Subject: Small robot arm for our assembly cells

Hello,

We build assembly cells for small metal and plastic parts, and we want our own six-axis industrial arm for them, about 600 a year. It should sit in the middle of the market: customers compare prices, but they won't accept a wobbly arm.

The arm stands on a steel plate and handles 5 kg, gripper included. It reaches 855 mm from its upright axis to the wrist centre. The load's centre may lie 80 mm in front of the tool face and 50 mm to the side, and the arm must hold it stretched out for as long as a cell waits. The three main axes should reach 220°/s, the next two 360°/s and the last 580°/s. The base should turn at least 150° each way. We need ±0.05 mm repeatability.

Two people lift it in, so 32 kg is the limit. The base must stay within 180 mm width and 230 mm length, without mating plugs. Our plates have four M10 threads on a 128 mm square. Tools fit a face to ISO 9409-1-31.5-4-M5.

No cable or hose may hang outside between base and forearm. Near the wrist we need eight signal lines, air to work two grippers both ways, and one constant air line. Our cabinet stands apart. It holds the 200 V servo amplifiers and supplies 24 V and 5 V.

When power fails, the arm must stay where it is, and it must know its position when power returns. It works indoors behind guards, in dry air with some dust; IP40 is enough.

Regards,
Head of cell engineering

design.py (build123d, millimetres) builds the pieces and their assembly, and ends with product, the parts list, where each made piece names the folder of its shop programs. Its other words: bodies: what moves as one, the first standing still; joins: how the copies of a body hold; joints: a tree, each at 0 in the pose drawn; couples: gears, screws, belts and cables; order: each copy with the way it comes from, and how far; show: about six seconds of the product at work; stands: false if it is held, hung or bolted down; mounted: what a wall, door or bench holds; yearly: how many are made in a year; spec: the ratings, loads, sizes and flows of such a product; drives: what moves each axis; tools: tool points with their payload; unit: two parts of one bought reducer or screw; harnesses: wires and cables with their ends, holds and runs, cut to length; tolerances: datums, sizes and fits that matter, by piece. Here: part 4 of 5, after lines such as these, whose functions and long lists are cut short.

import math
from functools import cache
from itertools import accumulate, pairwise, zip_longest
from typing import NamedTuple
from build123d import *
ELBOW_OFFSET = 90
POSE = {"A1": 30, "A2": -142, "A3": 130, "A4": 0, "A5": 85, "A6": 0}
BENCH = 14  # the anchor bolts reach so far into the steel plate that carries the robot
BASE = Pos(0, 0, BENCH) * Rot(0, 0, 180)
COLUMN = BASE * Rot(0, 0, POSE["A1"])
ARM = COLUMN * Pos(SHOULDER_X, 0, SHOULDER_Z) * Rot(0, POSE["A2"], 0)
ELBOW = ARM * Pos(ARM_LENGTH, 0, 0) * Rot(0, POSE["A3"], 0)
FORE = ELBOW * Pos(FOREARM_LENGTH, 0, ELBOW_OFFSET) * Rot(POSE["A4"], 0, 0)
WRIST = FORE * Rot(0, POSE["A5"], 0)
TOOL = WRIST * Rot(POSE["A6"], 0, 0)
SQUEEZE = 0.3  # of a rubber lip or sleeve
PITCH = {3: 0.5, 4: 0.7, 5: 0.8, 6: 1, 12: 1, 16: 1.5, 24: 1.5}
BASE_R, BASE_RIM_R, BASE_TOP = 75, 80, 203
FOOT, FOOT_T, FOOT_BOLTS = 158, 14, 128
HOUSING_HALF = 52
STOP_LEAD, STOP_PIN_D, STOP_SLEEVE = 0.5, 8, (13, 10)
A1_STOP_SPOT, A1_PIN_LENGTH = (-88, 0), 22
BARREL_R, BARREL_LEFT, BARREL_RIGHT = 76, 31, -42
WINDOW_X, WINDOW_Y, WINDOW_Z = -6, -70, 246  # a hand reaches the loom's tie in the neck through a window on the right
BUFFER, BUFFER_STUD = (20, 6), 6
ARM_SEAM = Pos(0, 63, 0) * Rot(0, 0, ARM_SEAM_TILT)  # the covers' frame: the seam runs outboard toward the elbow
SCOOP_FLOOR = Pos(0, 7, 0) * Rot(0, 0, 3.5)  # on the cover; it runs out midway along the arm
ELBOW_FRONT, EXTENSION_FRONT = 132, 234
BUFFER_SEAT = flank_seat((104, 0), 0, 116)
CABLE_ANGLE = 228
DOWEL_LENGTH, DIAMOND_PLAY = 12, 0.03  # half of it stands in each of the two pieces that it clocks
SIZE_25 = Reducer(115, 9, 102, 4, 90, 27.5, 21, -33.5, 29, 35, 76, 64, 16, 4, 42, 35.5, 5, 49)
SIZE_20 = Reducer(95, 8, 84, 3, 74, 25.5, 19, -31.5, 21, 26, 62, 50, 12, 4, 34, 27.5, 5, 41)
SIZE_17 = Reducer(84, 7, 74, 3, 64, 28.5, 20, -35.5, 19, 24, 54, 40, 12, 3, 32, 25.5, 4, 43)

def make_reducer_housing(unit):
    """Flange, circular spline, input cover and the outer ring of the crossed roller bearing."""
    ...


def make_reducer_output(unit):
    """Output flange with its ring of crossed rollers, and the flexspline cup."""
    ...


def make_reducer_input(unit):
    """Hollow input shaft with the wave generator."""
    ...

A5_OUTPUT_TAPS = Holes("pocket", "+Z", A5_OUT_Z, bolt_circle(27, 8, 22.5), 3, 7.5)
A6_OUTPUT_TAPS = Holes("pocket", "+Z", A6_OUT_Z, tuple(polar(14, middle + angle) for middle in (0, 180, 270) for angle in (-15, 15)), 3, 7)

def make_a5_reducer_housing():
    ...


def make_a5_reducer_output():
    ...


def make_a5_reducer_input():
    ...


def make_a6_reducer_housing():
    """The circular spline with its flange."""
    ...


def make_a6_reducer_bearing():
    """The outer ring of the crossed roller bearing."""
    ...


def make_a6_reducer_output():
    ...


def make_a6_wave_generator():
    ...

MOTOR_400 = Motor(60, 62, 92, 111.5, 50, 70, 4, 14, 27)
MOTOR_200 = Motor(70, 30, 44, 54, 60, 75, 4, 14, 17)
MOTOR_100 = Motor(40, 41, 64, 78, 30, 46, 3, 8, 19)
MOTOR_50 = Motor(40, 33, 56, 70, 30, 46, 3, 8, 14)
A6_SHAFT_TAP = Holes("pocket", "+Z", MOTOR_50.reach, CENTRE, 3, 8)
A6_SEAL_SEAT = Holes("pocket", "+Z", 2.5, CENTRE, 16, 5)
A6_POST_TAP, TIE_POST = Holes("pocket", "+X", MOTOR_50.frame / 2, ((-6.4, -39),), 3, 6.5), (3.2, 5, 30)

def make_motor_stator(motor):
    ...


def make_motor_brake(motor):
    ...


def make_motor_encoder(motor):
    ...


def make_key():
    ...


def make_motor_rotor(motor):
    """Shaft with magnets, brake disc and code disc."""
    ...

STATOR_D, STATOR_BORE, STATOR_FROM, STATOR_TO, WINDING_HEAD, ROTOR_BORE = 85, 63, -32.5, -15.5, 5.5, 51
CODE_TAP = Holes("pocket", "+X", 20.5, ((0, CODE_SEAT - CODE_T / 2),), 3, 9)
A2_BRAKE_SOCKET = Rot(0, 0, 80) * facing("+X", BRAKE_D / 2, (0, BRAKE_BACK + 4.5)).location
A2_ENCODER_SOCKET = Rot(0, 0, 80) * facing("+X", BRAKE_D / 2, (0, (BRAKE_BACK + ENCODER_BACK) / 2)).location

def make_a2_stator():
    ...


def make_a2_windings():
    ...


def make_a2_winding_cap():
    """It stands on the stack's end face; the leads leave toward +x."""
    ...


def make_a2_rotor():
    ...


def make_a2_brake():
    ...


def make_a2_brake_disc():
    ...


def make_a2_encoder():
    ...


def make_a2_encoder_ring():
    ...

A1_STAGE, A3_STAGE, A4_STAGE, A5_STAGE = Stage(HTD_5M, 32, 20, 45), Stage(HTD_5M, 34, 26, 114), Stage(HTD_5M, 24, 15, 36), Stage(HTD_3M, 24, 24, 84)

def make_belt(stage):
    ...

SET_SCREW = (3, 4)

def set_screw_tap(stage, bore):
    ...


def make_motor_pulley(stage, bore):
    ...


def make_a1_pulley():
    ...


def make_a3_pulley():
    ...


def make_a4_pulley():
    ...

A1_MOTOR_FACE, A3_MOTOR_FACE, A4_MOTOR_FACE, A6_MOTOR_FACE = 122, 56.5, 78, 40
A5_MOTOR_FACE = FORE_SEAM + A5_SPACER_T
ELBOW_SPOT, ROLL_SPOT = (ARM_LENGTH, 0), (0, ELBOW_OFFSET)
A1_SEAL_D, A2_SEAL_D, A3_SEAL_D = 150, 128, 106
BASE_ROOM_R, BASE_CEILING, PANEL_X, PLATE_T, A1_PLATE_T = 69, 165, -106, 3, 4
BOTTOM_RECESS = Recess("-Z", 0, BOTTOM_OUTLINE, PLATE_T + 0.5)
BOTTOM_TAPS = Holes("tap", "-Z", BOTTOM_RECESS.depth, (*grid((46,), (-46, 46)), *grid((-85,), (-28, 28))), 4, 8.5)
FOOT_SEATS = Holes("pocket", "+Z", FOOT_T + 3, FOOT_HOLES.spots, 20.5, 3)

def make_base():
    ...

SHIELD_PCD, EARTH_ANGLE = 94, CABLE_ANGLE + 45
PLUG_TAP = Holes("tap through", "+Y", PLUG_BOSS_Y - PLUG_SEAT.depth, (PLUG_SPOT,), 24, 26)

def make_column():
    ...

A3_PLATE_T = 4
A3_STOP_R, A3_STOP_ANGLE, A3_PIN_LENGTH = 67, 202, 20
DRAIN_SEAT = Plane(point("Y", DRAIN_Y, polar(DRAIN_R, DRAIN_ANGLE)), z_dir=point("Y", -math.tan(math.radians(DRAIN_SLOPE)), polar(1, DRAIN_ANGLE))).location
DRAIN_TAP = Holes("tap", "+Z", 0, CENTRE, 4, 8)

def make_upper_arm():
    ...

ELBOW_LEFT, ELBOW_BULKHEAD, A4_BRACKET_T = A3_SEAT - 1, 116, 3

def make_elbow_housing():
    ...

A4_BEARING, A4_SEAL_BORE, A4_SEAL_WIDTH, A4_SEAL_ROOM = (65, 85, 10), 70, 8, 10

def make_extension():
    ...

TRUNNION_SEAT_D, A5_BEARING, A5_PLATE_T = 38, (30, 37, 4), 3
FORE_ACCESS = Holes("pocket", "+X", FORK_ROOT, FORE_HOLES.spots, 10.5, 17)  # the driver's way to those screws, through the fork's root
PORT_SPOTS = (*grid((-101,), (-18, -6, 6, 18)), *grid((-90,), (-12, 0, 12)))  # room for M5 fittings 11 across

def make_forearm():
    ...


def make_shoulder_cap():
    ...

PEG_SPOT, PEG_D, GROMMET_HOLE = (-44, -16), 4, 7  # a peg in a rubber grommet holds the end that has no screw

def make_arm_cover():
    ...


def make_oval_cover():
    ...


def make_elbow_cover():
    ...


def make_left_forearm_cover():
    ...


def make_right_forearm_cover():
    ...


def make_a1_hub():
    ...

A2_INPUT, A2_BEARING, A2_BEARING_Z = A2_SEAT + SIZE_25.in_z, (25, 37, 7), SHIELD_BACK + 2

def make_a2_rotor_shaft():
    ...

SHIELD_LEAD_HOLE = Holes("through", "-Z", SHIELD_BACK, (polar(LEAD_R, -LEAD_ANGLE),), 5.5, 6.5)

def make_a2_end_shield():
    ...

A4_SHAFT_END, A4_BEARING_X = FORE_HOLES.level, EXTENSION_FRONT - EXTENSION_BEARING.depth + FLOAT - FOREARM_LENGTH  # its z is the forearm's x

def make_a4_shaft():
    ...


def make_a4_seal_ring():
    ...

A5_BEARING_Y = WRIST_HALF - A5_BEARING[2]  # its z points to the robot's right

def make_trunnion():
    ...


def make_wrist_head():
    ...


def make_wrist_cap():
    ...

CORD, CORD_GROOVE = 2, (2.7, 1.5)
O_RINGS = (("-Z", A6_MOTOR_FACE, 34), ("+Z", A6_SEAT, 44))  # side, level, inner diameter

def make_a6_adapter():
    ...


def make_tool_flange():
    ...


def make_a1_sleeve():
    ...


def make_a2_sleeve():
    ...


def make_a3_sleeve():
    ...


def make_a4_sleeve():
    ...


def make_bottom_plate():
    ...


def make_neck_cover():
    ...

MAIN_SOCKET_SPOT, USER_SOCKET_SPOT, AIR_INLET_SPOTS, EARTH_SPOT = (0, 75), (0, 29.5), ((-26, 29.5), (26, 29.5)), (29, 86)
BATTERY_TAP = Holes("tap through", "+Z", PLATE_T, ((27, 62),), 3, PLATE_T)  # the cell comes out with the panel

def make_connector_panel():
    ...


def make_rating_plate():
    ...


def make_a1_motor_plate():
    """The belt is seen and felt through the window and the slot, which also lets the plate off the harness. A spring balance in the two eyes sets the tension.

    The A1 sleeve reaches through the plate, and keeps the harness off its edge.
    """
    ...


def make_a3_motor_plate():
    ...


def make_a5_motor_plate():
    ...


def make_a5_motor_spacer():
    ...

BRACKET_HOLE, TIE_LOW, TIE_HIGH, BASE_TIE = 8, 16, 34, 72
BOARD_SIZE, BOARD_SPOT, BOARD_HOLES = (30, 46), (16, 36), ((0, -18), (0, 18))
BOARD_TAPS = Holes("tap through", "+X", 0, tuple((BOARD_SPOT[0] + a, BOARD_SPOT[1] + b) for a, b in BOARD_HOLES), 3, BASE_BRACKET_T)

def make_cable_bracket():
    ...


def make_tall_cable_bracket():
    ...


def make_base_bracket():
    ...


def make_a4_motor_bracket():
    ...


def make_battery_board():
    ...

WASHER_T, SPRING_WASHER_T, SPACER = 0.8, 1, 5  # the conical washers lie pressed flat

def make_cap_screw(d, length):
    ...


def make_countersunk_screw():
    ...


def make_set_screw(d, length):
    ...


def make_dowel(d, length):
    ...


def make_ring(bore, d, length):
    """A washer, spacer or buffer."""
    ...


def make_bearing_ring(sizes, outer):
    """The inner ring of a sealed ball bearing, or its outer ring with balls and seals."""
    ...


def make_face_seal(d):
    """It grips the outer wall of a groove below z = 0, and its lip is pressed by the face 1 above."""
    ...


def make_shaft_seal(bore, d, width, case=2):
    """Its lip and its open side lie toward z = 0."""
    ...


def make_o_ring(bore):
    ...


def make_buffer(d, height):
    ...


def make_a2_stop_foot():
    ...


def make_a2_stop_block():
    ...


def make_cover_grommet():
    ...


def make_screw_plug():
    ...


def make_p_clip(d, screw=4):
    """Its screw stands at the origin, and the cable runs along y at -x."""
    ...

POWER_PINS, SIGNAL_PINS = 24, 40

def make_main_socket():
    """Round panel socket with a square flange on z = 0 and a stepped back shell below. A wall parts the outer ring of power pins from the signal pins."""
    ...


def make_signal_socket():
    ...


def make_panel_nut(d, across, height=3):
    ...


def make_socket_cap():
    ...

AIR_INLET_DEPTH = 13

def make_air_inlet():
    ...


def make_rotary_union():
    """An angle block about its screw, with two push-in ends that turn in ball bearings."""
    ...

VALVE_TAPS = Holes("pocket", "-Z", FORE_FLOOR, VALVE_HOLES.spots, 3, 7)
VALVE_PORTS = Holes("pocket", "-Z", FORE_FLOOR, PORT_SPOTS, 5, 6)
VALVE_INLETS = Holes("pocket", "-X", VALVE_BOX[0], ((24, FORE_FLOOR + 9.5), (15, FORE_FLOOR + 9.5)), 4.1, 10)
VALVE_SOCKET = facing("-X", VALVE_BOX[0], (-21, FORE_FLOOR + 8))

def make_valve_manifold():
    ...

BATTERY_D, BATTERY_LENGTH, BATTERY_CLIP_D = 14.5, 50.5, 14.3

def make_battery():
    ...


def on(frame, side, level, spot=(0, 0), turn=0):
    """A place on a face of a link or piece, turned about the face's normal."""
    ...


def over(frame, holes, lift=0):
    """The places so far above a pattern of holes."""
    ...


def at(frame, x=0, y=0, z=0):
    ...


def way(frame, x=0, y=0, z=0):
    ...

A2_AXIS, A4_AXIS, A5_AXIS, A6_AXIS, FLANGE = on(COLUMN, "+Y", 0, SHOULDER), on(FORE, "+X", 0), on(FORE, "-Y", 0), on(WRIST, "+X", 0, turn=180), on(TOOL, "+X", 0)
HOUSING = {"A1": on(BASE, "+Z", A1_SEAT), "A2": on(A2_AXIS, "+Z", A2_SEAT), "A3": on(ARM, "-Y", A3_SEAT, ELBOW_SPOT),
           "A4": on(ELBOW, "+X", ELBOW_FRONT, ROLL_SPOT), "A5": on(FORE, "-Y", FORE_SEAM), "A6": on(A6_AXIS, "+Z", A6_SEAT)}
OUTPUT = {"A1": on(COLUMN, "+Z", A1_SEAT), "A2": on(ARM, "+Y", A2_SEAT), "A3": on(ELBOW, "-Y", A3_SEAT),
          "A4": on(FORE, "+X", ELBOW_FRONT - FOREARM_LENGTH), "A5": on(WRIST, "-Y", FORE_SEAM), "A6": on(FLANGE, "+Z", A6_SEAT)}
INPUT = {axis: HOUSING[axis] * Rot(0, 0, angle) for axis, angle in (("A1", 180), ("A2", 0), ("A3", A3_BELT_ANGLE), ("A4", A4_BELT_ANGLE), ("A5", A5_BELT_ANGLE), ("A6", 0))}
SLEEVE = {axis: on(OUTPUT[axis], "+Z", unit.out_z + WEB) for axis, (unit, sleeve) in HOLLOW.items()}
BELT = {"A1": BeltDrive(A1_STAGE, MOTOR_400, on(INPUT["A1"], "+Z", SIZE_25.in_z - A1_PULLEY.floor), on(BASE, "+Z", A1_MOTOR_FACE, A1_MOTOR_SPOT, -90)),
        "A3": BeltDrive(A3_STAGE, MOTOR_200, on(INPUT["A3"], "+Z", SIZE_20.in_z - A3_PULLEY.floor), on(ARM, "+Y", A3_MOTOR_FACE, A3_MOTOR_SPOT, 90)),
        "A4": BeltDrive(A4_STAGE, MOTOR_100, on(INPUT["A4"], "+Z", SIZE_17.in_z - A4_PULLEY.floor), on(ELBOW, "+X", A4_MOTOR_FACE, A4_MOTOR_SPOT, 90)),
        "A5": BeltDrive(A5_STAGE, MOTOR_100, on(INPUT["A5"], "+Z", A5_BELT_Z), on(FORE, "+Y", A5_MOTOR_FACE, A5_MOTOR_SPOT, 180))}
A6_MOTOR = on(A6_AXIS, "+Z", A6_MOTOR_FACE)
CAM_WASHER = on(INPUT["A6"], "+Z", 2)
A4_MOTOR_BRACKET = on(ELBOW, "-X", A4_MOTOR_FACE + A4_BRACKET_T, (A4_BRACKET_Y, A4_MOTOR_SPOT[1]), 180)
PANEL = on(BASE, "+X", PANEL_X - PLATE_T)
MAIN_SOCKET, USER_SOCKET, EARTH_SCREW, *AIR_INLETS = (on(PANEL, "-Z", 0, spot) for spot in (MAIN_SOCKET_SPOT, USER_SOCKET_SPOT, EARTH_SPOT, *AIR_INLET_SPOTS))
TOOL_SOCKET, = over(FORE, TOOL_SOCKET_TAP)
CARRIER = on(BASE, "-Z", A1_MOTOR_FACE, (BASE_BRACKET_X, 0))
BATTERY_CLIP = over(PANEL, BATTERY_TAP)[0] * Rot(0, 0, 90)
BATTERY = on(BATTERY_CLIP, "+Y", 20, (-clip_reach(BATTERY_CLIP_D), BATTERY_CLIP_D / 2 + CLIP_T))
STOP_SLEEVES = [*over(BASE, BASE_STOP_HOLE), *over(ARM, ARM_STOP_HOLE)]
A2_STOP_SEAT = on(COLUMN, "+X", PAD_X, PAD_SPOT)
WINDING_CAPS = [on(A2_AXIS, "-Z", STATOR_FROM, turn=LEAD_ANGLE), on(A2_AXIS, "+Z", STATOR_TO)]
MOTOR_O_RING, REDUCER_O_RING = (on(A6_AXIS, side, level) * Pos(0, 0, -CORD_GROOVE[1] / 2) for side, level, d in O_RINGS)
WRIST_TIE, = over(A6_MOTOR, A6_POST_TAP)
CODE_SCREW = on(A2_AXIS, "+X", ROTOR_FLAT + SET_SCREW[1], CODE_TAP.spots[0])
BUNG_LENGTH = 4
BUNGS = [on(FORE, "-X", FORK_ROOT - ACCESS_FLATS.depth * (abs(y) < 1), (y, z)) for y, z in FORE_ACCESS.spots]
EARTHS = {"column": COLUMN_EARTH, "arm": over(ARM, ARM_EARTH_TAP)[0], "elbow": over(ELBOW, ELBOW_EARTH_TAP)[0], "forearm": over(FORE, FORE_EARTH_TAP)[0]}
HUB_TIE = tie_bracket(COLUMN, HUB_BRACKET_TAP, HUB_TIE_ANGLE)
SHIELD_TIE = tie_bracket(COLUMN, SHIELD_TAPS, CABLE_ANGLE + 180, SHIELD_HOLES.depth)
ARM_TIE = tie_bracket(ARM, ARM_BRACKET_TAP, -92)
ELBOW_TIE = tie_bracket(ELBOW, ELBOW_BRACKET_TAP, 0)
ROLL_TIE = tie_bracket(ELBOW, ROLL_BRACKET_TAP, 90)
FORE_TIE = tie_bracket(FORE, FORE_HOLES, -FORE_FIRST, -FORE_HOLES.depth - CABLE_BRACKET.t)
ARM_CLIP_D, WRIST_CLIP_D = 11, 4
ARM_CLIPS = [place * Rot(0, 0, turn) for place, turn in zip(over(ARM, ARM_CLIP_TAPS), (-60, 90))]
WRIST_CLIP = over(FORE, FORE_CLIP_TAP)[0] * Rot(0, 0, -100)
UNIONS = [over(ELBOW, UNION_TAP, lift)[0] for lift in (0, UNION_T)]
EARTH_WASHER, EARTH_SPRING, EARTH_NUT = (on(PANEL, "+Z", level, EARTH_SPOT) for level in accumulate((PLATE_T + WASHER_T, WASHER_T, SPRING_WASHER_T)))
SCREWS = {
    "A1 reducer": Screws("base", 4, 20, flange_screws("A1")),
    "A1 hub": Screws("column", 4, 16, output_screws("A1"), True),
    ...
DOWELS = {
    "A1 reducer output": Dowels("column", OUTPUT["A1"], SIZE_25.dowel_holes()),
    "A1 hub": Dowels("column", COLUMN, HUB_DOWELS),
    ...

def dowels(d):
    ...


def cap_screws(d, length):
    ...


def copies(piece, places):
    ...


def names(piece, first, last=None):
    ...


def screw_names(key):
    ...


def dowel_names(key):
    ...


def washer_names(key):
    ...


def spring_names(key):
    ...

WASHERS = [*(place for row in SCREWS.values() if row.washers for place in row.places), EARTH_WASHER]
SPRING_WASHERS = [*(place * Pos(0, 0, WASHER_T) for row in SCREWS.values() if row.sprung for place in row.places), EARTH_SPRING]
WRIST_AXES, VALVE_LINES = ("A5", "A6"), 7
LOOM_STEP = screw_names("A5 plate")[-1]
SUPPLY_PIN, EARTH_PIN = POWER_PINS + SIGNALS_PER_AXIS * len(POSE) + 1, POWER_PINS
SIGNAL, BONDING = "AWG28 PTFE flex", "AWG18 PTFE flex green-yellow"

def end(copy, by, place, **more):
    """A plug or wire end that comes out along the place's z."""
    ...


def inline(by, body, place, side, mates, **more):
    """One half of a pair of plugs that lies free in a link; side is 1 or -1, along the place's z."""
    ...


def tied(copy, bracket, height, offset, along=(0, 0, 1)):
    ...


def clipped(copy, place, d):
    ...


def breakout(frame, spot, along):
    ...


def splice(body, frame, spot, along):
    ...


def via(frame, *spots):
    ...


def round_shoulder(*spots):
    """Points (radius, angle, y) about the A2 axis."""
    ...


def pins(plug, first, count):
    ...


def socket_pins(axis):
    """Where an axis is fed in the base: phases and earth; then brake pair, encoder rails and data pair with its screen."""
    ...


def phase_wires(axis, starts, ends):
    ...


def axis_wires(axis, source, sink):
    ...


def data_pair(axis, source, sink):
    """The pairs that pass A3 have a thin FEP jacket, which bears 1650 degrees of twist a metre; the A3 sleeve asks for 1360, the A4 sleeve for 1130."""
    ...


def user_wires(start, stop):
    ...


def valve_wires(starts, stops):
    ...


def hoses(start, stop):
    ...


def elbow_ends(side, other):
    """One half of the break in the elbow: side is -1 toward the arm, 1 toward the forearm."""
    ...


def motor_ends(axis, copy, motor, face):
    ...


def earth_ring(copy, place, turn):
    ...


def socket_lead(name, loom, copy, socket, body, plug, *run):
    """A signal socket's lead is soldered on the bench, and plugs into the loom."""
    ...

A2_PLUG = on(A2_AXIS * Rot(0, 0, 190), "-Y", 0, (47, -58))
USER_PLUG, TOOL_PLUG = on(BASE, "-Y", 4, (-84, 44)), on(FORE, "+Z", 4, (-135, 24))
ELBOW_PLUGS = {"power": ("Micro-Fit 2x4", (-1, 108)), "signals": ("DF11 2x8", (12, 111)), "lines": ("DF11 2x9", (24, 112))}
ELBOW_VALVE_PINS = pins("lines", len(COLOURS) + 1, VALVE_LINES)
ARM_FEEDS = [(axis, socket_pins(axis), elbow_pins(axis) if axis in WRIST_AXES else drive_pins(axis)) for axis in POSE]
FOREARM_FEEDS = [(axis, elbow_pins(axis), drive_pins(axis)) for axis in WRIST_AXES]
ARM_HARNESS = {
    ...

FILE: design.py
    "ends": {
        "main": end("Connector panel-1", f"M40 {POWER_PINS + SIGNAL_PINS}", on(PANEL, "-X", -12, (MAIN_SOCKET_SPOT[1], 15)), drawn="Main socket-1", amps=10),
        "earth": earth_ring("Connector panel-1", on(PANEL, "+Z", PLATE_T, EARTH_SPOT), 0),
        **{f"{body} earth": earth_ring(copy, EARTHS[body], turn)
           for body, copy, turn in (("column", "A2 end shield-1", EARTH_ANGLE), ("arm", "Upper arm-1", -90), ("elbow", "Elbow housing-1", -90))},
        "panel splice": splice("base", BASE, (-82, 0, 60), (0, 1, 0)),
        "arm splice": splice("arm", ARM, (229, 63, -64), (1, 0, 0)),
        "elbow splice": splice("elbow", ELBOW, (-36, -4, 70), (0, 1, 0.2)),
        **elbow_ends(-1, "Forearm"),
        "user": inline("DF11 2x5", "base", USER_PLUG, 1, "User lead.plug"),
        **{f"air {k}": end(f"Air inlet-{k}", "fitting", on(inlet, "-Z", -AIR_INLET_DEPTH)) for k, inlet in enumerate(AIR_INLETS, 1)},
        "supply": {"board": "Battery board-1", "ref": "J2"},
        "rails": {"board": "Battery board-1", "ref": "J3"},
        **motor_ends("A1", "A1 motor stator-1", MOTOR_400, BELT["A1"].face),
        "A2 motor": inline("Micro-Fit 2x2", "column", A2_PLUG, -1, "A2 leads.plug"),
        "A2 brake": end("A2 brake-1", "JST PH 2", A2_AXIS * A2_BRAKE_SOCKET),
        "A2 encoder": end("A2 encoder-1", "DF11 2x3", A2_AXIS * A2_ENCODER_SOCKET),
        **motor_ends("A3", "A3 motor stator-1", MOTOR_200, BELT["A3"].face),
        **motor_ends("A4", "Wrist motor brake-1", MOTOR_100, BELT["A4"].face),
    },
    "holds": {
        "rear": breakout(BASE, (-48, -38, 36), (1, 0, -0.6)),
        "floor": breakout(BASE, (-8, -27, 16), (0.7, 1, 0)),
        "base": tied("Base bracket-1", CARRIER, BASE_TIE, -10.2),
        "hub": tied("Tall cable bracket-1", HUB_TIE, TIE_HIGH, -8.7),
        "shoulder": tied("Cable bracket-1", SHIELD_TIE, TIE_LOW, -7.7),
        "arm 1": clipped("Arm clip-1", ARM_CLIPS[0], ARM_CLIP_D),
        "arm 2": clipped("Arm clip-2", ARM_CLIPS[1], ARM_CLIP_D),
        "arm": tied("Cable bracket-2", ARM_TIE, TIE_LOW, 5.5, (0, 1, 0)),
        "elbow fork": breakout(ELBOW, (-33, -18, 12), (0.1, 0.15, 1)),
        "elbow": tied("Cable bracket-3", ELBOW_TIE, TIE_LOW, -6.2, (0, 1, 0)),
    },
    "runs": [
        ["main", 84, *via(BASE, (-80, -36, 66)), "rear"],
        ["earth", 49, *via(BASE, (-94, 26, 63)), "panel splice", 70, *via(BASE, (-82, -20, 56), (-68, -36, 46)), "rear"],
        ["user", 65, *via(BASE, (-75, -30, 44)), "rear"],
        ["air 1", 55, *via(BASE, (-72, -35, 36)), "rear"],
        ["rear", 50, "floor", 55, *via(BASE, (4, -8, 24)), "base"],
        ["air 2", 156, *via(BASE, (-60, 36, 26), (-22, 36, 16), (-2, 12, 18)), "base"],
        *([plug, 90, *via(BASE, (-40, -42, 50), (-24, -42, 24)), "floor"] for plug in ("A1 motor", "A1 encoder")),
        *([plug, length, *via(BASE, (42, -28, 55), (20, -48, 30), (-12, -46, 18)), "floor"] for plug, length in (("supply", 125), ("rails", 140))),
        ["base", 340, *via(BASE, (0, 0, 125), (2, 0, 208)), "hub"],
        ["hub", 85, *via(COLUMN, (20, -22, 272), (31, -34, 287)), "shoulder"],
        *(["shoulder", 90, *round_shoulder((56, 245, -73), (56, 270, y)), plug] for plug, y in (("A2 brake", -58), ("A2 encoder", -66))),
        ["shoulder", 110, *round_shoulder((50, 200, -76), (48, 150, -74), (48, 135, -62)), "A2 motor"],
        ["shoulder", 65, *round_shoulder((56, 238, -76), (48, 242, -62)), "column earth"],
        ["shoulder", 284, *round_shoulder((45, CABLE_ANGLE, -84), (14, CABLE_ANGLE, -87), (0, 0, -69), (0, 0, -40), (0, 0, 40)), *via(ARM, (18, 62, -5)), "arm 1"],
        *(["arm 1", length, *via(ARM, (100, 64, -52), (132, 62, -64)), plug] for plug, length in (("A3 motor", 122), ("A3 encoder", 108))),
        ["arm 1", 150, *via(ARM, (100, 66, -52), (150, 68, -68)), "arm 2", 90, "arm"],
        ["arm 2", 31, "arm splice", 21, "arm earth"],
        ["arm", 294, *via(ARM, (325, 84, -48), (352, 88, -14), (365, 66, 0), (365, 8, 0)), *via(ELBOW, (-8, -22, -11), (-27, -23, -10)), "elbow fork", 36, "elbow"],
        *(["elbow fork", 52, f"union {k}"] for k in (1, 2)),
        *(["elbow", 93 + x, *via(ELBOW, (-31, -27, 76), (x - 10, -30, 102)), plug] for plug, (housing, (x, z)) in ELBOW_PLUGS.items()),
        *(["elbow", 90 + x, *via(ELBOW, (-26, -30, 64), (x, -32, 88)), plug] for plug, x in (("A4 motor", 18), ("A4 encoder", 10))),
        ["elbow", 29, "elbow splice", 24, "elbow earth"],
    ],
    "wires": [
        *(wire for feed in ARM_FEEDS for wire in axis_wires(*feed)),
        ["+5V_IN", f"main.{SUPPLY_PIN}", "supply.1", "AWG24 PTFE red", 0.5],
        ["GND", f"main.{SUPPLY_PIN + 1}", "supply.2", "AWG24 PTFE black", 0.5],
        *(["PE", start, stop, BONDING] for start, stop in (*pairwise([f"main.{EARTH_PIN}", "panel splice.1", "arm splice.1", "elbow splice.1", "power.8"]), ("panel splice.1", "earth.1"),
                                                           (socket_pins("A2")[0][3], "column earth.1"), ("arm splice.1", "arm earth.1"), ("elbow splice.1", "elbow earth.1"))),
        *valve_wires(pins("main", SUPPLY_PIN + 2, VALVE_LINES), ELBOW_VALVE_PINS),
        *user_wires("user", "lines"),
    ],
    "cables": [*(data_pair(*feed) for feed in ARM_FEEDS), *hoses("air", "union")],
}
FOREARM_HARNESS = {
    "name": "Forearm", "after": LOOM_STEP,
    "ends": {
        **elbow_ends(1, "Arm"),
        "earth": earth_ring("Forearm-1", EARTHS["forearm"], -90),
        "splice": splice("forearm", FORE, (-92, -42, 20), (1, 0, 0.7)),
        "tool": inline("DF11 2x5", "forearm", TOOL_PLUG, 1, "Tool lead.plug"),
        **{f"port {k}": end("Valve manifold-1", "fitting", inlet) for k, inlet in enumerate(over(FORE, VALVE_INLETS), 1)},
        "valves": end("Valve manifold-1", "DF11 2x4", FORE * VALVE_SOCKET.location, keyed="its eighth way is blanked"),
        **motor_ends("A5", "Wrist motor brake-2", MOTOR_100, BELT["A5"].face),
        **motor_ends("A6", "A6 motor brake-1", MOTOR_50, A6_MOTOR),
    },
    "holds": {
        "roll": tied("Cable bracket-5", ROLL_TIE, TIE_LOW, -5.1, (0, 1, 0)),
        "roll fork": breakout(ELBOW, (40, -4, ELBOW_OFFSET), (1, 0.1, 0)),
        "forearm": tied("Cable bracket-4", FORE_TIE, TIE_LOW, -6.7),
        "fan": breakout(FORE, (-154, -11.5, 6.5), (1, 0, 0)),
        "side": breakout(FORE, (-116, -41, 2), (1, -0.2, 0)),
        "cheek": clipped("Wrist clip-1", WRIST_CLIP, WRIST_CLIP_D),
        "wrist": tied("Tie post-1", WRIST_TIE * Rot(0, 0, 75), TIE_POST[2] - 3.5, -4.4, (0, 1, 0)),  # lashed crosswise, so that the loop to the cheek coils as A5 turns
    },
    "runs": [
        *([plug, 54 + x, *via(ELBOW, (-9, 13, 101)), "roll"] for plug, (housing, (x, z)) in ELBOW_PLUGS.items()),
        ["union 1", 33, "roll fork"],
        ["union 2", 37, "roll fork"],
        ["roll", 29, "roll fork", 205, *via(ELBOW, (84, 0, 90), (160, 0, 90)), "forearm", 19, "fan"],
        *(["fan", 73, *via(FORE, (-141, y, -12), (-128, y + 12, -28)), port] for port, y in (("port 1", 10), ("port 2", 2))),
        ["fan", 70, *via(FORE, (-138, 0, 20), (-135, 16, 26)), "tool"],
        ["fan", 65, *via(FORE, (-138, -18, -22)), "valves"],
        *(["fan", 45, plug] for plug in ("A5 motor", "A5 encoder")),
        ["fan", 54, *via(FORE, (-135, -27, 4)), "side", 78, *via(FORE, (-70, -42, 5)), "cheek"],
        ["side", 33, "splice", 24, "earth"],
        ["cheek", 91, *via(FORE, (-14, -47, -16), (6, -47, -19), (18, -46, -8)), "wrist"],
        ["wrist", 26, "A6 motor"],
        ["wrist", 29, "A6 encoder"],
    ],
    "wires": [
        *(wire for feed in FOREARM_FEEDS for wire in axis_wires(*feed)),
        *(["PE", start, stop, BONDING] for start, stop in pairwise(("power.8", "splice.1", "earth.1"))),
        ["PE", "splice.1", "A6 motor.4", "AWG24 PTFE flex green-yellow"],
        *valve_wires(ELBOW_VALVE_PINS, pins("valves", 1, VALVE_LINES)),
        *user_wires("lines", "tool"),
    ],
    "cables": [*(data_pair(*feed) for feed in FOREARM_FEEDS), *hoses("union", "port")],
}
A2_LEADS = {
    "name": "A2 leads", "after": "A2 encoder-1",
    "ends": {"stator": end("A2 motor windings-1", "lead", on(A2_AXIS, "-Z", STATOR_FROM - WINDING_HEAD, SHIELD_LEAD_HOLE.spots[0]), pitch=0.5),
             "plug": inline("Micro-Fit 2x2", "column", A2_PLUG, 1, "Arm.A2 motor", fitted_in_place=True)},
    "runs": [["stator", 65, *round_shoulder((43, 235, -58)), "plug"]],
    "wires": phase_wires("A2", pins("stator", 1, 3), pins("plug", 1, 3)),
}
BATTERY_PLUG = on(BASE, "+X", -52, (38, 58))
BATTERY_CORES = (("CELL", "AWG26 red"), ("GND", "AWG26 black"))
BATTERY_LEAD = {
    "name": "Battery lead", "after": LOOM_STEP,
    "ends": {"cell": end("Battery-1", "lead", on(BATTERY, "+Z", BATTERY_LENGTH / 2)),
             "plug": inline("JST SM 2", "base", BATTERY_PLUG, -1, "Battery cable.plug")},
    "runs": [["cell", 105, *via(BASE, (-90, -24, 48), (-84, -10, 49), (-83, 24, 52)), "plug"]],
    "wires": [[net, f"cell.{k}", f"plug.{k}", size, 0.01] for k, (net, size) in enumerate(BATTERY_CORES, 1)],
}
BATTERY_CABLE = {
    "name": "Battery cable", "after": LOOM_STEP,
    "ends": {"plug": inline("JST SM 2", "base", BATTERY_PLUG, 1, "Battery lead.plug"), "board": {"board": "Battery board-1", "ref": "J1"}},
    "runs": [["plug", 140, *via(BASE, (0, 44, 54), (36, 22, 58), (44, 0, 66)), "board"]],
    "wires": [[net, f"plug.{k}", f"board.{k}", size, 0.01] for k, (net, size) in enumerate(BATTERY_CORES, 1)],
}
HARNESSES = [ARM_HARNESS, FOREARM_HARNESS, A2_LEADS, BATTERY_LEAD, BATTERY_CABLE,
             socket_lead("user", "Arm", "Signal socket-1", USER_SOCKET, "base", USER_PLUG, 50, *via(BASE, (-84, 10, 30), (-84, 22, 38))),
             socket_lead("tool", "Forearm", "Signal socket-2", TOOL_SOCKET, "forearm", TOOL_PLUG, 45)]


if __name__ == "__main__":
    assembly = Compound(children=[
        BASE * make_base(),  # Base-1
        on(BASE, "-Z", BOTTOM_RECESS.depth) * make_bottom_plate(),  # Bottom plate-1
        on(BASE, "-Y", HOUSING_HALF) * make_rating_plate(),  # Rating plate-1
        PANEL * make_connector_panel(),  # Connector panel-1
        MAIN_SOCKET * make_main_socket(),  # Main socket-1
        *copies(make_signal_socket(), [USER_SOCKET, TOOL_SOCKET]),  # Signal socket
        on(USER_SOCKET, "-Z", -PLATE_T) * make_panel_nut(16, 19),  # Socket nut-1
        *copies(make_air_inlet(), AIR_INLETS),  # Air inlet
        *copies(make_panel_nut(12, 14), [on(inlet, "-Z", -PLATE_T) for inlet in AIR_INLETS]),  # Inlet nut
        EARTH_NUT * make_panel_nut(4, 7, 3.2),  # Earth nut-1
        CARRIER * make_base_bracket(),  # Base bracket-1
        on(CARRIER, "+X", SPACER, BOARD_SPOT) * make_battery_board(),  # Battery board-1
        BATTERY_CLIP * make_p_clip(BATTERY_CLIP_D, BATTERY_TAP.d),  # Battery clip-1
        BATTERY * make_battery(),  # Battery-1
        on(STOP_SLEEVES[0], "-Z", STOP_SLEEVE[1]) * make_dowel(STOP_PIN_D, A1_PIN_LENGTH),  # A1 stop pin-1
        on(BASE, "+Z", BASE_TOP) * make_face_seal(A1_SEAL_D),  # A1 seal-1
        HOUSING["A1"] * make_reducer_housing(SIZE_25),  # A1 reducer housing-1
        OUTPUT["A1"] * make_reducer_output(SIZE_25),  # A1 reducer output-1
        INPUT["A1"] * make_reducer_input(SIZE_25),  # A1 reducer input-1
        BELT["A1"].belt * make_a1_pulley(),  # A1 pulley-1
        BELT["A1"].belt * make_belt(A1_STAGE),  # A1 belt-1
        BELT["A1"].pulley() * make_motor_pulley(A1_STAGE, MOTOR_400.shaft),  # A1 motor pulley-1
        on(BASE, "+Z", A1_MOTOR_FACE) * make_a1_motor_plate(),  # A1 motor plate-1
        BELT["A1"].face * make_motor_stator(MOTOR_400),  # A1 motor stator-1
        BELT["A1"].face * make_motor_brake(MOTOR_400),  # A1 motor brake-1
        BELT["A1"].face * make_motor_encoder(MOTOR_400),  # A1 motor encoder-1
        BELT["A1"].rotor() * make_motor_rotor(MOTOR_400),  # A1 motor rotor-1
        COLUMN * make_a1_hub(),  # A1 hub-1
        SLEEVE["A1"] * make_a1_sleeve(),  # A1 sleeve-1

        COLUMN * make_column(),  # Column-1
        COLUMN * make_shoulder_cap(),  # Shoulder cap-1
        on(COLUMN, "-Y", WINDOW_Y) * make_neck_cover(),  # Neck cover-1
        *copies(make_screw_plug(), over(COLUMN, PLUG_TAP)),  # Screw plug
        on(A2_AXIS, "+Z", BARREL_LEFT) * make_face_seal(A2_SEAL_D),  # A2 seal-1
        HOUSING["A2"] * make_reducer_housing(SIZE_25),  # A2 reducer housing-1
        OUTPUT["A2"] * make_reducer_output(SIZE_25),  # A2 reducer output-1
        INPUT["A2"] * make_reducer_input(SIZE_25),  # A2 reducer input-1
        A2_AXIS * make_a2_stator(),  # A2 motor stator-1
        A2_AXIS * make_a2_windings(),  # A2 motor windings-1
        *copies(make_a2_winding_cap(), WINDING_CAPS),  # A2 winding cap
        A2_AXIS * make_a2_rotor(),  # A2 motor rotor-1
        A2_AXIS * make_a2_rotor_shaft(),  # A2 rotor shaft-1
        A2_AXIS * make_a2_end_shield(),  # A2 end shield-1
        *copies(make_ring(4, SHIELD_LEAD_HOLE.d + 0.2, SHIELD_LEAD_HOLE.depth), over(A2_AXIS, SHIELD_LEAD_HOLE, -SHIELD_LEAD_HOLE.depth)),  # Lead grommet
        on(A2_AXIS, "+Z", A2_BEARING_Z) * make_bearing_ring(A2_BEARING, False),  # A2 bearing inner-1
        on(A2_AXIS, "+Z", A2_BEARING_Z) * make_bearing_ring(A2_BEARING, True),  # A2 bearing outer-1
        A2_AXIS * make_a2_brake(),  # A2 brake-1
        A2_AXIS * make_a2_brake_disc(),  # A2 brake disc-1
        A2_AXIS * make_a2_encoder(),  # A2 encoder-1
        A2_AXIS * make_a2_encoder_ring(),  # A2 encoder ring-1
        SLEEVE["A2"] * make_a2_sleeve(),  # A2 sleeve-1

        ARM * make_upper_arm(),  # Upper arm-1
        ARM * ARM_SEAM * make_arm_cover(),  # Arm cover-1
        ARM * ARM_SEAM * make_oval_cover(),  # Oval cover-1
        on(ARM * ARM_SEAM * SCOOP_FLOOR, "+Y", 0, PEG_SPOT) * make_cover_grommet(),  # Cover grommet-1
        ARM * DRAIN_SEAT * make_set_screw(DRAIN_TAP.d, 5),  # Drain plug-1
        HOUSING["A3"] * make_reducer_housing(SIZE_20),  # A3 reducer housing-1
        OUTPUT["A3"] * make_reducer_output(SIZE_20),  # A3 reducer output-1
        INPUT["A3"] * make_reducer_input(SIZE_20),  # A3 reducer input-1
        BELT["A3"].belt * make_a3_pulley(),  # A3 pulley-1
        BELT["A3"].belt * make_belt(A3_STAGE),  # A3 belt-1
        BELT["A3"].pulley() * make_motor_pulley(A3_STAGE, MOTOR_200.shaft),  # A3 motor pulley-1
        on(ARM, "-Y", A3_MOTOR_FACE + A3_PLATE_T) * make_a3_motor_plate(),  # A3 motor plate-1
        BELT["A3"].face * make_motor_stator(MOTOR_200),  # A3 motor stator-1
        BELT["A3"].face * make_motor_brake(MOTOR_200),  # A3 motor brake-1
        BELT["A3"].face * make_motor_encoder(MOTOR_200),  # A3 motor encoder-1
        BELT["A3"].rotor() * make_motor_rotor(MOTOR_200),  # A3 motor rotor-1
        SLEEVE["A3"] * make_a3_sleeve(),  # A3 sleeve-1

        ELBOW * make_elbow_housing(),  # Elbow housing-1
        ELBOW * make_elbow_cover(),  # Elbow cover-1
        ELBOW * make_extension(),  # Extension-1
        on(ELBOW, "+Y", ELBOW_LEFT) * make_face_seal(A3_SEAL_D),  # A3 seal-1
        HOUSING["A4"] * make_reducer_housing(SIZE_17),  # A4 reducer housing-1
        OUTPUT["A4"] * make_reducer_output(SIZE_17),  # A4 reducer output-1
        INPUT["A4"] * make_reducer_input(SIZE_17),  # A4 reducer input-1
        BELT["A4"].belt * make_a4_pulley(),  # A4 pulley-1
        BELT["A4"].belt * make_belt(A4_STAGE),  # A4 belt-1
        BELT["A4"].pulley() * make_motor_pulley(A4_STAGE, MOTOR_100.shaft),  # A4 motor pulley-1
        A4_MOTOR_BRACKET * make_a4_motor_bracket(),  # A4 motor bracket-1
        *copies(make_motor_stator(MOTOR_100), [BELT["A4"].face, BELT["A5"].face]),  # Wrist motor stator
        *copies(make_motor_brake(MOTOR_100), [BELT["A4"].face, BELT["A5"].face]),  # Wrist motor brake
        *copies(make_motor_encoder(MOTOR_100), [BELT["A4"].face, BELT["A5"].face]),  # Wrist motor encoder
        *copies(make_motor_rotor(MOTOR_100), [BELT["A4"].rotor(), BELT["A5"].rotor()]),  # Wrist motor rotor
        A4_AXIS * make_a4_shaft(),  # A4 shaft-1
        on(A4_AXIS, "+Z", A4_BEARING_X) * make_bearing_ring(A4_BEARING, False),  # A4 bearing inner-1
        on(A4_AXIS, "+Z", A4_BEARING_X) * make_bearing_ring(A4_BEARING, True),  # A4 bearing outer-1
        on(A4_AXIS, "+Z", A4_BEARING_X + A4_BEARING[2]) * make_a4_seal_ring(),  # A4 seal ring-1
        on(ELBOW, "+X", EXTENSION_FRONT - A4_SEAL_WIDTH, ROLL_SPOT) * make_shaft_seal(A4_SEAL_BORE, A4_BEARING[1], A4_SEAL_WIDTH),  # A4 seal-1
        SLEEVE["A4"] * make_a4_sleeve(),  # A4 sleeve-1

        FORE * make_forearm(),  # Forearm-1
        FORE * make_left_forearm_cover(),  # Left forearm cover-1
        FORE * make_right_forearm_cover(),  # Right forearm cover-1
        FORE * make_valve_manifold(),  # Valve manifold-1
        *copies(make_dowel(FORE_ACCESS.d + SQUEEZE, BUNG_LENGTH), BUNGS),  # Blanking plug
        *copies(make_set_screw(5, 5), over(FORE, VALVE_PORTS)),  # Port plug
        TOOL_SOCKET * make_socket_cap(),  # Socket cap-1
        HOUSING["A5"] * make_a5_reducer_housing(),  # A5 reducer housing-1
        OUTPUT["A5"] * make_a5_reducer_output(),  # A5 reducer output-1
        INPUT["A5"] * make_a5_reducer_input(),  # A5 reducer input-1
        BELT["A5"].belt * make_belt(A5_STAGE),  # A5 belt-1
        *copies(make_motor_pulley(A5_STAGE, MOTOR_100.shaft), [BELT["A5"].belt, BELT["A5"].pulley()]),  # A5 pulley
        on(FORE, "-Y", A5_MOTOR_FACE) * make_a5_motor_spacer(),  # A5 motor spacer-1
        on(FORE, "-Y", A5_MOTOR_FACE + A5_PLATE_T) * make_a5_motor_plate(),  # A5 motor plate-1
        A5_AXIS * make_trunnion(),  # Trunnion-1
        on(A5_AXIS, "+Z", A5_BEARING_Y) * make_bearing_ring(A5_BEARING, False),  # A5 bearing inner-1
        on(A5_AXIS, "+Z", A5_BEARING_Y) * make_bearing_ring(A5_BEARING, True),  # A5 bearing outer-1

        A6_AXIS * make_wrist_head(),  # Wrist head-1
        A6_AXIS * make_wrist_cap(),  # Wrist cap-1
        A6_AXIS * make_a6_adapter(),  # A6 adapter-1
        A6_MOTOR * make_motor_stator(MOTOR_50),  # A6 motor stator-1
        A6_MOTOR * make_motor_brake(MOTOR_50),  # A6 motor brake-1
        A6_MOTOR * make_motor_encoder(MOTOR_50),  # A6 motor encoder-1
        A6_MOTOR * make_motor_rotor(MOTOR_50),  # A6 motor rotor-1
        on(A6_MOTOR, "-Z", A6_SEAL_SEAT.level) * make_shaft_seal(MOTOR_50.shaft, A6_SEAL_SEAT.d, A6_SEAL_SEAT.depth, case=1),  # A6 motor seal-1
        MOTOR_O_RING * make_o_ring(O_RINGS[0][2]),  # Motor O ring-1
        REDUCER_O_RING * make_o_ring(O_RINGS[1][2]),  # Reducer O ring-1
        WRIST_TIE * make_ring(*TIE_POST),  # Tie post-1
        HOUSING["A6"] * make_a6_reducer_housing(),  # A6 reducer housing-1
        HOUSING["A6"] * make_a6_reducer_bearing(),  # A6 reducer bearing-1
        OUTPUT["A6"] * make_a6_reducer_output(),  # A6 reducer output-1
        INPUT["A6"] * make_a6_wave_generator(),  # A6 reducer input-1

        CAM_WASHER * make_ring(3.2, 9, WASHER_T),  # Large washer M3-1
        FLANGE * make_tool_flange(),  # Tool flange-1

        *copies(make_cable_bracket(), [SHIELD_TIE, ARM_TIE, ELBOW_TIE, FORE_TIE, ROLL_TIE]),  # Cable bracket
        HUB_TIE * make_tall_cable_bracket(),  # Tall cable bracket-1
        *copies(make_p_clip(ARM_CLIP_D), ARM_CLIPS),  # Arm clip
        *copies(make_rotary_union(), UNIONS),  # Rotary union
        WRIST_CLIP * make_p_clip(WRIST_CLIP_D),  # Wrist clip-1
        A2_STOP_SEAT * make_a2_stop_foot(),  # A2 stop foot-1
        A2_STOP_SEAT * make_a2_stop_block(),  # A2 stop block-1
        ARM * BUFFER_SEAT * make_buffer(*BUFFER),  # Buffer-1
        on(STOP_SLEEVES[1], "-Z", STOP_SLEEVE[1]) * make_dowel(STOP_PIN_D, A3_PIN_LENGTH),  # A3 stop pin-1
        *copies(make_ring(STOP_PIN_D - SQUEEZE, *STOP_SLEEVE), STOP_SLEEVES),  # Stop sleeve
        *dowels(3),  # Dowel 3x12
        *dowels(4),  # Dowel 4x12
        *dowels(5),  # Dowel 5x12
        *copies(make_key(), [BELT["A1"].key(), BELT["A3"].key()]),  # Key
        *copies(make_ring(3.2, 6, SPACER), over(CARRIER, BOARD_TAPS)),  # Spacer M3
        *copies(make_set_screw(*SET_SCREW), [*(drive.set_screw() for drive in BELT.values()), BELT["A5"].set_screw(BELT["A5"].belt), CODE_SCREW]),  # Set screw
        *copies(make_countersunk_screw(), over(BASE, BOTTOM_TAPS, PLATE_T)),  # Countersunk screw
        *copies(make_ring(4.3, 9, WASHER_T), WASHERS),  # Washer M4
        *copies(make_ring(4.3, 9, SPRING_WASHER_T), SPRING_WASHERS),  # Spring washer M4
        *copies(make_ring(10.5, 20, 2), over(BASE, FOOT_SEATS, -FOOT_SEATS.depth)),  # Anchor washer
        *copies(make_cap_screw(10, 2 + FOOT_T + BENCH), over(BASE, FOOT_SEATS, 2 - FOOT_SEATS.depth)),  # Anchor bolt
        *cap_screws(3, 6),  # Screw M3x6
        *cap_screws(3, 8),  # Screw M3x8
        *cap_screws(3, 10),  # Screw M3x10
        *cap_screws(3, 12),  # Screw M3x12
        *cap_screws(3, 16),  # Screw M3x16
        *cap_screws(3, 20),  # Screw M3x20
        *cap_screws(3, 25),  # Screw M3x25
        *cap_screws(3, 35),  # Screw M3x35
        *cap_screws(4, 8),  # Screw M4x8
        *cap_screws(4, 10),  # Screw M4x10
        *cap_screws(4, 12),  # Screw M4x12
        *cap_screws(4, 16),  # Screw M4x16
        *cap_screws(4, 20),  # Screw M4x20
        *cap_screws(4, 30),  # Screw M4x30
        *cap_screws(5, 20),  # Screw M5x20
    ])

# ---------------------------------------------------------------- parts list
WHITE_PAINT, BLACK_PAINT, WHITE_PLASTIC = "#f2f1ed paint", "#1b1b1d paint", "#f2f1ed plastic"
MOTOR_PARTS, REDUCER_PARTS = ("stator", "brake", "encoder", "rotor"), ("housing", "output", "input")
RATIO = {"A1": 80, "A2": 120, "A3": 100, "A4": 50, "A5": 80, "A6": 50}


def made(material, finish, *pieces):
    return {piece: {"folder": piece.lower().replace(" ", "_"), "material": material, "finish": finish} for piece in pieces}


def bought(name, material, finish, grams, **more):
    return {"bought": name, "material": material, "finish": finish, "grams": grams, **more}


def thread(male, d, start, end):
    return {"male": male, "d": d, "pitch": PITCH[d], "from": [0, 0, start], "to": [0, 0, end]}


def reducer_pieces(axis, build, grams, output_taps, input_taps=None):
    name = f"strain wave reducer unit, {build}, {RATIO[axis]}:1, with crossed roller bearing"
    threads = ([], output_taps.threads(), input_taps.threads() if input_taps else [], [])
    finishes = ("steel", "steel", "steel", "blackened steel")
    return {f"{axis} reducer {part}": bought(name, "steel", finish, mass, threads=taps) for part, finish, mass, taps in zip((*REDUCER_PARTS, "bearing"), finishes, grams, threads)}


def motor_pieces(motor, rating, grams, **taps):
    name = f"AC servo motor 200 V {rating}, with 24 V spring brake and absolute encoder"
    looks = (("aluminium", "aluminium"), ("steel", "black paint"), ("PBT", "black plastic"), ("steel", "steel"), ("rubber NBR", "black rubber"))
    return {f"{motor} motor {part}": bought(name, *look, mass, threads=taps.get(part, [])) for part, look, mass in zip((*MOTOR_PARTS, "seal"), looks, grams)}


def belt_piece(stage, grams):
    return bought(f"timing belt HTD {stage.teeth * stage.form.pitch}-{stage.form.pitch}M-{stage.form.width}", "rubber CR", "black rubber", grams, flexible=True)


def pulley_piece(stage, bore, grams):
    return bought(f"timing pulley HTD {stage.form.pitch}M, {stage.driver} teeth, bore {bore}, flanged", "aluminium", "aluminium", grams, threads=set_screw_tap(stage, bore).threads())


def bearing_pieces(axis, name, grams):
    return {f"{axis} bearing {race}": bought(name, "steel", "steel", mass) for race, mass in zip(("inner", "outer"), grams)}


A2_MOTOR, A2_BRAKE, A2_ENCODER = "frameless servo motor 85 x 17, 200 V 550 W 1.75 N m 2.9 A, with insulating caps", "hollow spring brake 24 V 9 W 2 N m", "hollow absolute encoder 5 V, 20 bit, multi-turn"
A2_BUFFER = "block buffer 28 x 12 x 10, polyurethane 90 Shore A bonded to a steel foot"
PIECES = {
    **made("aluminium A356", BLACK_PAINT, "Base"),
    **made("aluminium A356", WHITE_PAINT, "Column", "Upper arm", "Elbow housing", "Extension", "Forearm"),
    **made("PC-ABS", WHITE_PLASTIC, "Shoulder cap", "Arm cover", "Oval cover", "Elbow cover", "Left forearm cover", "Right forearm cover"),
    **made("aluminium 6061-T6", WHITE_PAINT, "Wrist head", "Wrist cap", "A6 adapter"),
    **made("aluminium 6061-T6", "aluminium", "A1 hub", "A2 end shield", "A4 shaft", "A1 pulley", "A3 pulley", "A4 pulley"),
    **made("steel C45", "blackened steel", "A2 rotor shaft", "Trunnion", "Tool flange"),
    **made("acetal (POM)", "white plastic", "A1 sleeve", "A2 sleeve", "A3 sleeve", "A4 sleeve"),
    **made("mild steel S235", BLACK_PAINT, "Bottom plate", "Connector panel"),
    **made("mild steel S235", "zinc steel", "A1 motor plate", "A3 motor plate", "A4 motor bracket", "A5 motor plate"),
    **made("steel DC01", "zinc steel", "Base bracket", "Cable bracket", "Tall cable bracket"),
    **made("aluminium 5052-H32", "aluminium", "Rating plate"),
    **made("FR4", "green plastic", "Battery board"),
    **made("structural steel S355", "zinc steel", "A5 motor spacer"),
    **made("steel C45", "steel", "A4 seal ring"),
    **made("aluminium 5052-H32", WHITE_PAINT, "Neck cover"),
    **reducer_pieces("A1", "sealed, hollow, size 25, high torque", (1428, 420, 200), SIZE_25.output_taps(), SIZE_25.input_taps()),
    **reducer_pieces("A2", "sealed, hollow, size 25, high torque", (1428, 420, 200), SIZE_25.output_taps(), SIZE_25.input_taps()),
    **reducer_pieces("A3", "sealed, hollow, size 20, high torque", (938, 276, 135), SIZE_20.output_taps(), SIZE_20.input_taps()),
    **reducer_pieces("A4", "sealed, hollow, size 17", (680, 200, 120), SIZE_17.output_taps(), SIZE_17.input_taps()),
    **reducer_pieces("A5", "sealed, flat, size 17, input shaft", (310, 135, 60), A5_OUTPUT_TAPS),
    **reducer_pieces("A6", "sealed at the output and open to the motor, size 14", (75, 70, 40, 85), A6_OUTPUT_TAPS),
    **motor_pieces("A1", "400 W 1.27 N m 2.6 A, 60 frame", (780, 400, 90, 330)),
    **motor_pieces("A3", "200 W 0.64 N m 1.5 A, flat, 70 frame", (520, 340, 70, 220)),
    **motor_pieces("Wrist", "100 W 0.32 N m 0.9 A, 40 frame", (290, 170, 40, 100)),
    **motor_pieces("A6", "50 W 0.16 N m 0.6 A, 40 frame, oil seal 8 x 16 x 5, M3 thread for a cable support", (220, 170, 40, 70, 0.8), rotor=A6_SHAFT_TAP.threads(), brake=A6_POST_TAP.threads()),
    "A2 motor stator": bought(A2_MOTOR, "electrical steel M270-35A", "steel", 214),
    "A2 motor windings": bought(A2_MOTOR, "copper", "copper", 180),
    "A2 winding cap": bought(A2_MOTOR, "PBT", "black plastic", 5),
    "A2 motor rotor": bought(A2_MOTOR, "steel", "nickel", 148),
    "A2 brake": bought(A2_BRAKE, "steel", "blackened steel", 260),
    "A2 brake disc": bought(A2_BRAKE, "steel", "steel", 30),
    "A2 encoder": bought(A2_ENCODER, "aluminium", "black paint", 40),
    "A2 encoder ring": bought(A2_ENCODER, "steel", "steel", 20, threads=CODE_TAP.threads()),
    "A1 belt": belt_piece(A1_STAGE, 8),
    "A3 belt": belt_piece(A3_STAGE, 20),
    "A4 belt": belt_piece(A4_STAGE, 6),
    "A5 belt": belt_piece(A5_STAGE, 4),
    "A1 motor pulley": pulley_piece(A1_STAGE, MOTOR_400.shaft, 17),
    "A3 motor pulley": pulley_piece(A3_STAGE, MOTOR_200.shaft, 40),
    "A4 motor pulley": pulley_piece(A4_STAGE, MOTOR_100.shaft, 10),
    "A5 pulley": pulley_piece(A5_STAGE, MOTOR_100.shaft, 7),
    "A2 bearing inner": {"bought": "BEARING 6805"},
    "A2 bearing outer": {"bought": "BEARING 6805"},
    **bearing_pieces("A4", "ball bearing 6813-2RS, 65 x 85 x 10", (45, 83)),
    **bearing_pieces("A5", "ball bearing 6706-2RS, 30 x 37 x 4", (3, 4)),
    **{f"{axis} seal": bought(f"axial face seal {d} x 3", "rubber NBR", "black rubber", 3) for axis, d in (("A1", A1_SEAL_D), ("A2", A2_SEAL_D), ("A3", A3_SEAL_D))},
    "A4 seal": bought("shaft seal DIN 3760 A 70 x 85 x 8", "rubber NBR", "black rubber", 10),
    **{piece: {"bought": f"ORING {d}x{CORD}"} for piece, (side, level, d) in zip(("Motor O ring", "Reducer O ring"), O_RINGS)},
    "A2 stop foot": bought(A2_BUFFER, "steel", "blackened steel", 4.5),
    "A2 stop block": bought(A2_BUFFER, "rubber PU", "black rubber", 2.3),
    "Buffer": bought("stop buffer 20 x 6 with stud M6 x 6, polyurethane 90 Shore A", "rubber PU", "black rubber", 7, threads=[thread(True, 6, 0, -BUFFER_STUD)]),
    "Stop sleeve": bought("buffer sleeve 7.7 x 13 x 10, polyurethane 90 Shore A", "rubber PU", "black rubber", 1),
    "Cover grommet": bought("grommet 3.7 x 7 x 2.5", "rubber NBR", "black rubber", 0.25, flexible=True),
    "Blanking plug": bought("blanking plug for a 10.5 hole", "rubber NBR", "white rubber", 0.4),
    "Lead grommet": bought("sleeve grommet 4 x 5.5 x 6.5", "rubber NBR", "black rubber", 0.1),
    "Screw plug": bought("screw plug DIN 908 M24x1.5", "steel", "zinc steel", 55, threads=[thread(True, 24, 0, -14)]),
    "Main socket": bought("round hybrid panel socket, 24 power pins 400 V 10 A and 40 signal pins, with an insert that unclips to the rear and an angled back shell", "aluminium", "nickel", 110),
    "Signal socket": bought("M12 panel socket, 12 pins 30 V 1.5 A", "brass", "nickel", 20, threads=[thread(True, 16, 0, -15), thread(False, 12, 4, -5)]),
    "Socket nut": bought("panel nut M16x1.5", "brass", "nickel", 3, threads=[thread(False, 16, 0, 3)]),
    "Socket cap": bought("screw cap for an M12 socket", "PA6", "#b3261e plastic", 6, threads=[thread(True, 12, 4, -2)]),
    "Air inlet": bought("bulkhead push-in fitting, 6 to 4 mm hose", "brass", "nickel", 18, threads=[thread(True, 12, 0, -AIR_INLET_DEPTH)]),
    "Rotary union": bought("push-in angle union for 4 mm hose: an M5 block with two rotary fittings in ball bearings, 10 bar", "aluminium", "nickel", 22),
    "Inlet nut": bought("panel nut M12x1", "brass", "nickel", 1.5, threads=[thread(False, 12, 0, 3)]),
    "Valve manifold": bought("manifold with three 5/2 double solenoid valves 24 V 0.5 W, 7 bar, silenced exhaust and one through port", "aluminium", "aluminium", 130, threads=VALVE_TAPS.threads() + VALVE_PORTS.threads()),
    "Battery": bought("lithium thionyl chloride primary cell ER14505 3.6 V 2.4 Ah, with leads", "steel", "#6a3d9a plastic", 19),
    **{piece: bought(f"nylon P-clip {d}", "PA6", "black plastic", 1, flexible=True) for piece, d in (("Battery clip", BATTERY_CLIP_D), ("Arm clip", ARM_CLIP_D), ("Wrist clip", WRIST_CLIP_D))},
    "Spacer M3": bought("spacer sleeve 3.2 x 6 x 5", "steel", "zinc steel", 0.8),
    "Tie post": bought("spacer sleeve 3.2 x 5 x 30", "steel", "zinc steel", 2.7),
    "Key": bought("parallel key DIN6885 A 5 x 5 x 12", "steel", "steel", 2.1),
    "Large washer M3": bought("large washer ISO 7093 M3", "steel", "zinc steel", 0.3),
    "Washer M4": {"bought": "ISO7089 M4"},
    "Spring washer M4": bought("conical spring washer DIN 6796 for M4, 1.3 high when free", "steel", "zinc steel", 0.4),
    "Anchor washer": {"bought": "ISO7089 M10"},
    "Anchor bolt": {"bought": "ISO4762 M10x30", "finish": "zinc steel"},
    "Earth nut": {"bought": "ISO4032 M4"},
    **{f"{axis} stop pin": bought(f"hardened dowel pin ISO 8734 {STOP_PIN_D} x {length}", "steel", "blackened steel", 0.39 * length) for axis, length in (("A1", A1_PIN_LENGTH), ("A3", A3_PIN_LENGTH))},
    **{f"Dowel {d}x{DOWEL_LENGTH}": bought(f"hardened diamond locating pin {d} x {DOWEL_LENGTH}", "steel", "steel", round(0.0055 * d * d * DOWEL_LENGTH, 1)) for d in (3, 4, 5)},
    "Set screw": {"bought": "ISO4026 M3x4"},
    "Drain plug": {"bought": "ISO4026 M4x5"},
    "Port plug": {"bought": "ISO4026 M5x5"},
    "Countersunk screw": {"bought": "ISO10642 M4x10"},
    **{f"Screw M{row.d}x{row.length}": {"bought": f"ISO4762 M{row.d}x{row.length}"} for row in SCREWS.values()},
}


def each(text):
    """Copies, named in a line; a name without a number means the first."""
    return [name if "-" in name else f"{name}-1" for name in text.split(", ")]


def motor_copies(motor, number=1):
    return [f"{motor} motor {part}-{number}" for part in MOTOR_PARTS]


MOTORS = {"A1": motor_copies("A1"), "A2": each("A2 motor stator, A2 motor windings, A2 winding cap-1, A2 winding cap-2, A2 motor rotor"), "A3": motor_copies("A3"),
          "A4": motor_copies("Wrist"), "A5": motor_copies("Wrist", 2), "A6": motor_copies("A6")}
MOTOR_PULLEYS = {"A1": "A1 motor pulley-1", "A3": "A3 motor pulley-1", "A4": "A4 motor pulley-1", "A5": "A5 pulley-2"}
SET_SCREWS = dict(zip(BELT, names("Set screw", 1, 4)))
KEYS = {"A1": ["Key-1"], "A3": ["Key-2"], "A4": [], "A5": []}
BUNG_NAMES = names("Blanking plug", 1, len(BUNGS))
BODIES = {
    "base": each("Base"),
    "column": each("A1 reducer output, A1 hub, A1 sleeve, Tall cable bracket-1, Column, Shoulder cap, Neck cover, Screw plug, A2 seal, A2 reducer housing, A2 end shield, A2 bearing outer, "
                   "Lead grommet, A2 brake, A2 encoder, A2 stop foot, A2 stop block, Cable bracket-1") + MOTORS["A2"][:-1],
    "arm": each("A2 reducer output, A2 sleeve, Upper arm, Arm cover, Oval cover, A3 reducer housing, A3 belt, A3 motor plate, Cable bracket-2, Arm clip-1, Arm clip-2, "
                "Buffer, A3 stop pin, Stop sleeve-2, Cover grommet, Drain plug") + MOTORS["A3"][:-1],
    "elbow": each("A3 reducer output, A3 sleeve, Elbow housing, Elbow cover, Extension, A3 seal, A4 reducer housing, A4 belt, A4 motor bracket, A4 bearing outer, A4 seal, "
                  "Cable bracket-3, Cable bracket-5, Rotary union-1, Rotary union-2") + MOTORS["A4"][:-1],
    "forearm": each("A4 reducer output, A4 sleeve, A4 shaft, A4 bearing inner, Forearm, Left forearm cover, Right forearm cover, Valve manifold, Signal socket-2, Socket cap, "
                    "A4 seal ring, A5 reducer housing, A5 belt, A5 motor spacer, A5 motor plate, Trunnion, A5 bearing inner, Cable bracket-4, Wrist clip")
               + names("Port plug", 1, len(PORT_SPOTS)) + BUNG_NAMES + MOTORS["A5"][:-1],
    "wrist": each("A5 reducer output, A5 bearing outer, Wrist head, Wrist cap, A6 adapter, A6 reducer housing, A6 reducer bearing, "
                  "A6 motor seal, Motor O ring, Reducer O ring, Tie post") + MOTORS["A6"][:-1],
    "tool": each("A6 reducer output, Tool flange"),
    **{f"{axis} input": each(f"{axis} reducer input, {axis} pulley") for axis in ("A1", "A3", "A4")},
    "A2 input": each("A2 reducer input, A2 rotor shaft, A2 motor rotor, A2 bearing inner, A2 brake disc, A2 encoder ring, Set screw-6"),
    "A5 input": each("A5 reducer input, A5 pulley-1, Set screw-5"),
    "A6 input": each("A6 reducer input, A6 motor rotor, Large washer M3"),
    **{f"{axis} motor": [MOTORS[axis][-1], MOTOR_PULLEYS[axis], SET_SCREWS[axis], *KEYS[axis]] for axis in BELT},
}
LINKS = dict(zip(POSE, pairwise(("base", "column", "arm", "elbow", "forearm", "wrist", "tool"))))
AXES = {"A1": way(BASE, z=1), "A2": way(ARM, y=1), "A3": way(ELBOW, y=1), "A4": way(FORE, x=1), "A5": way(WRIST, y=1), "A6": way(TOOL, x=1)}
# Rated and peak N m, degrees a second. The peak is the reducer's for starts and stops.
# On A2 and A3 rated is what the motor holds without end, which is within the reducer's largest average torque:
# At full speed the motors of A1, A2 and A3 run at 5330, 5000 and 5450 rpm.
RATINGS = {"A1": (82, 178, 250), "A2": (136, 217, 250), "A3": (52, 107, 250), "A4": (16, 34, 410), "A5": (15, 29, 410), "A6": (5.4, 18, 660)}


def hinge(name, axis, moves, frame, **more):
    return {"name": name, "type": "hinge", "on": LINKS[axis][0], "moves": moves, "at": frame.position, "axis": AXES[axis], **more}


# ---------------------------------------------------------------- order of assembly
def put(what, frame=None, side="+Z", travel=60):
    """A step: copies come from that side of a frame."""
    step = {"put": [what] if what[0] == "@" else each(what) if isinstance(what, str) else what}
    return {**step, "from": way(on(frame, side, 0), z=1), "travel": travel} if frame else step


def lead(what, frame, *moves):
    """A step with several straight moves, from the place outward."""
    return {**put(what), "path": [at(frame, *move) - frame.position for move in moves]}


def drive(key, travel=60):
    """The steps that fit one row of screws."""
    return [put(row, SCREWS[key].places[0], travel=travel) for row in (washer_names(key), spring_names(key), screw_names(key)) if row]


def group(name, *steps):
    return {"group": name, "steps": list(steps)}


def reducer(axis):
    return [f"{axis} reducer {part}-1" for part in REDUCER_PARTS]


def motor_group(axis, mount, *more):
    face = BELT[axis].face
    return group(f"{axis} motor", put(MOTORS[axis]), *(put(key, BELT[axis].key(), travel=130) for key in KEYS[axis]), put(mount, face), *drive(f"{axis} motor", 130),
                 put(MOTOR_PULLEYS[axis], face), put(SET_SCREWS[axis], BELT[axis].set_screw()), *more)


def threaded(what):
    return {**put(what), "in_place": "threaded"}


def set_dowel(key):
    """The step that sets the dowel into one copy."""
    return put(dowel_names(key), DOWELS[key].places()[0], travel=20)
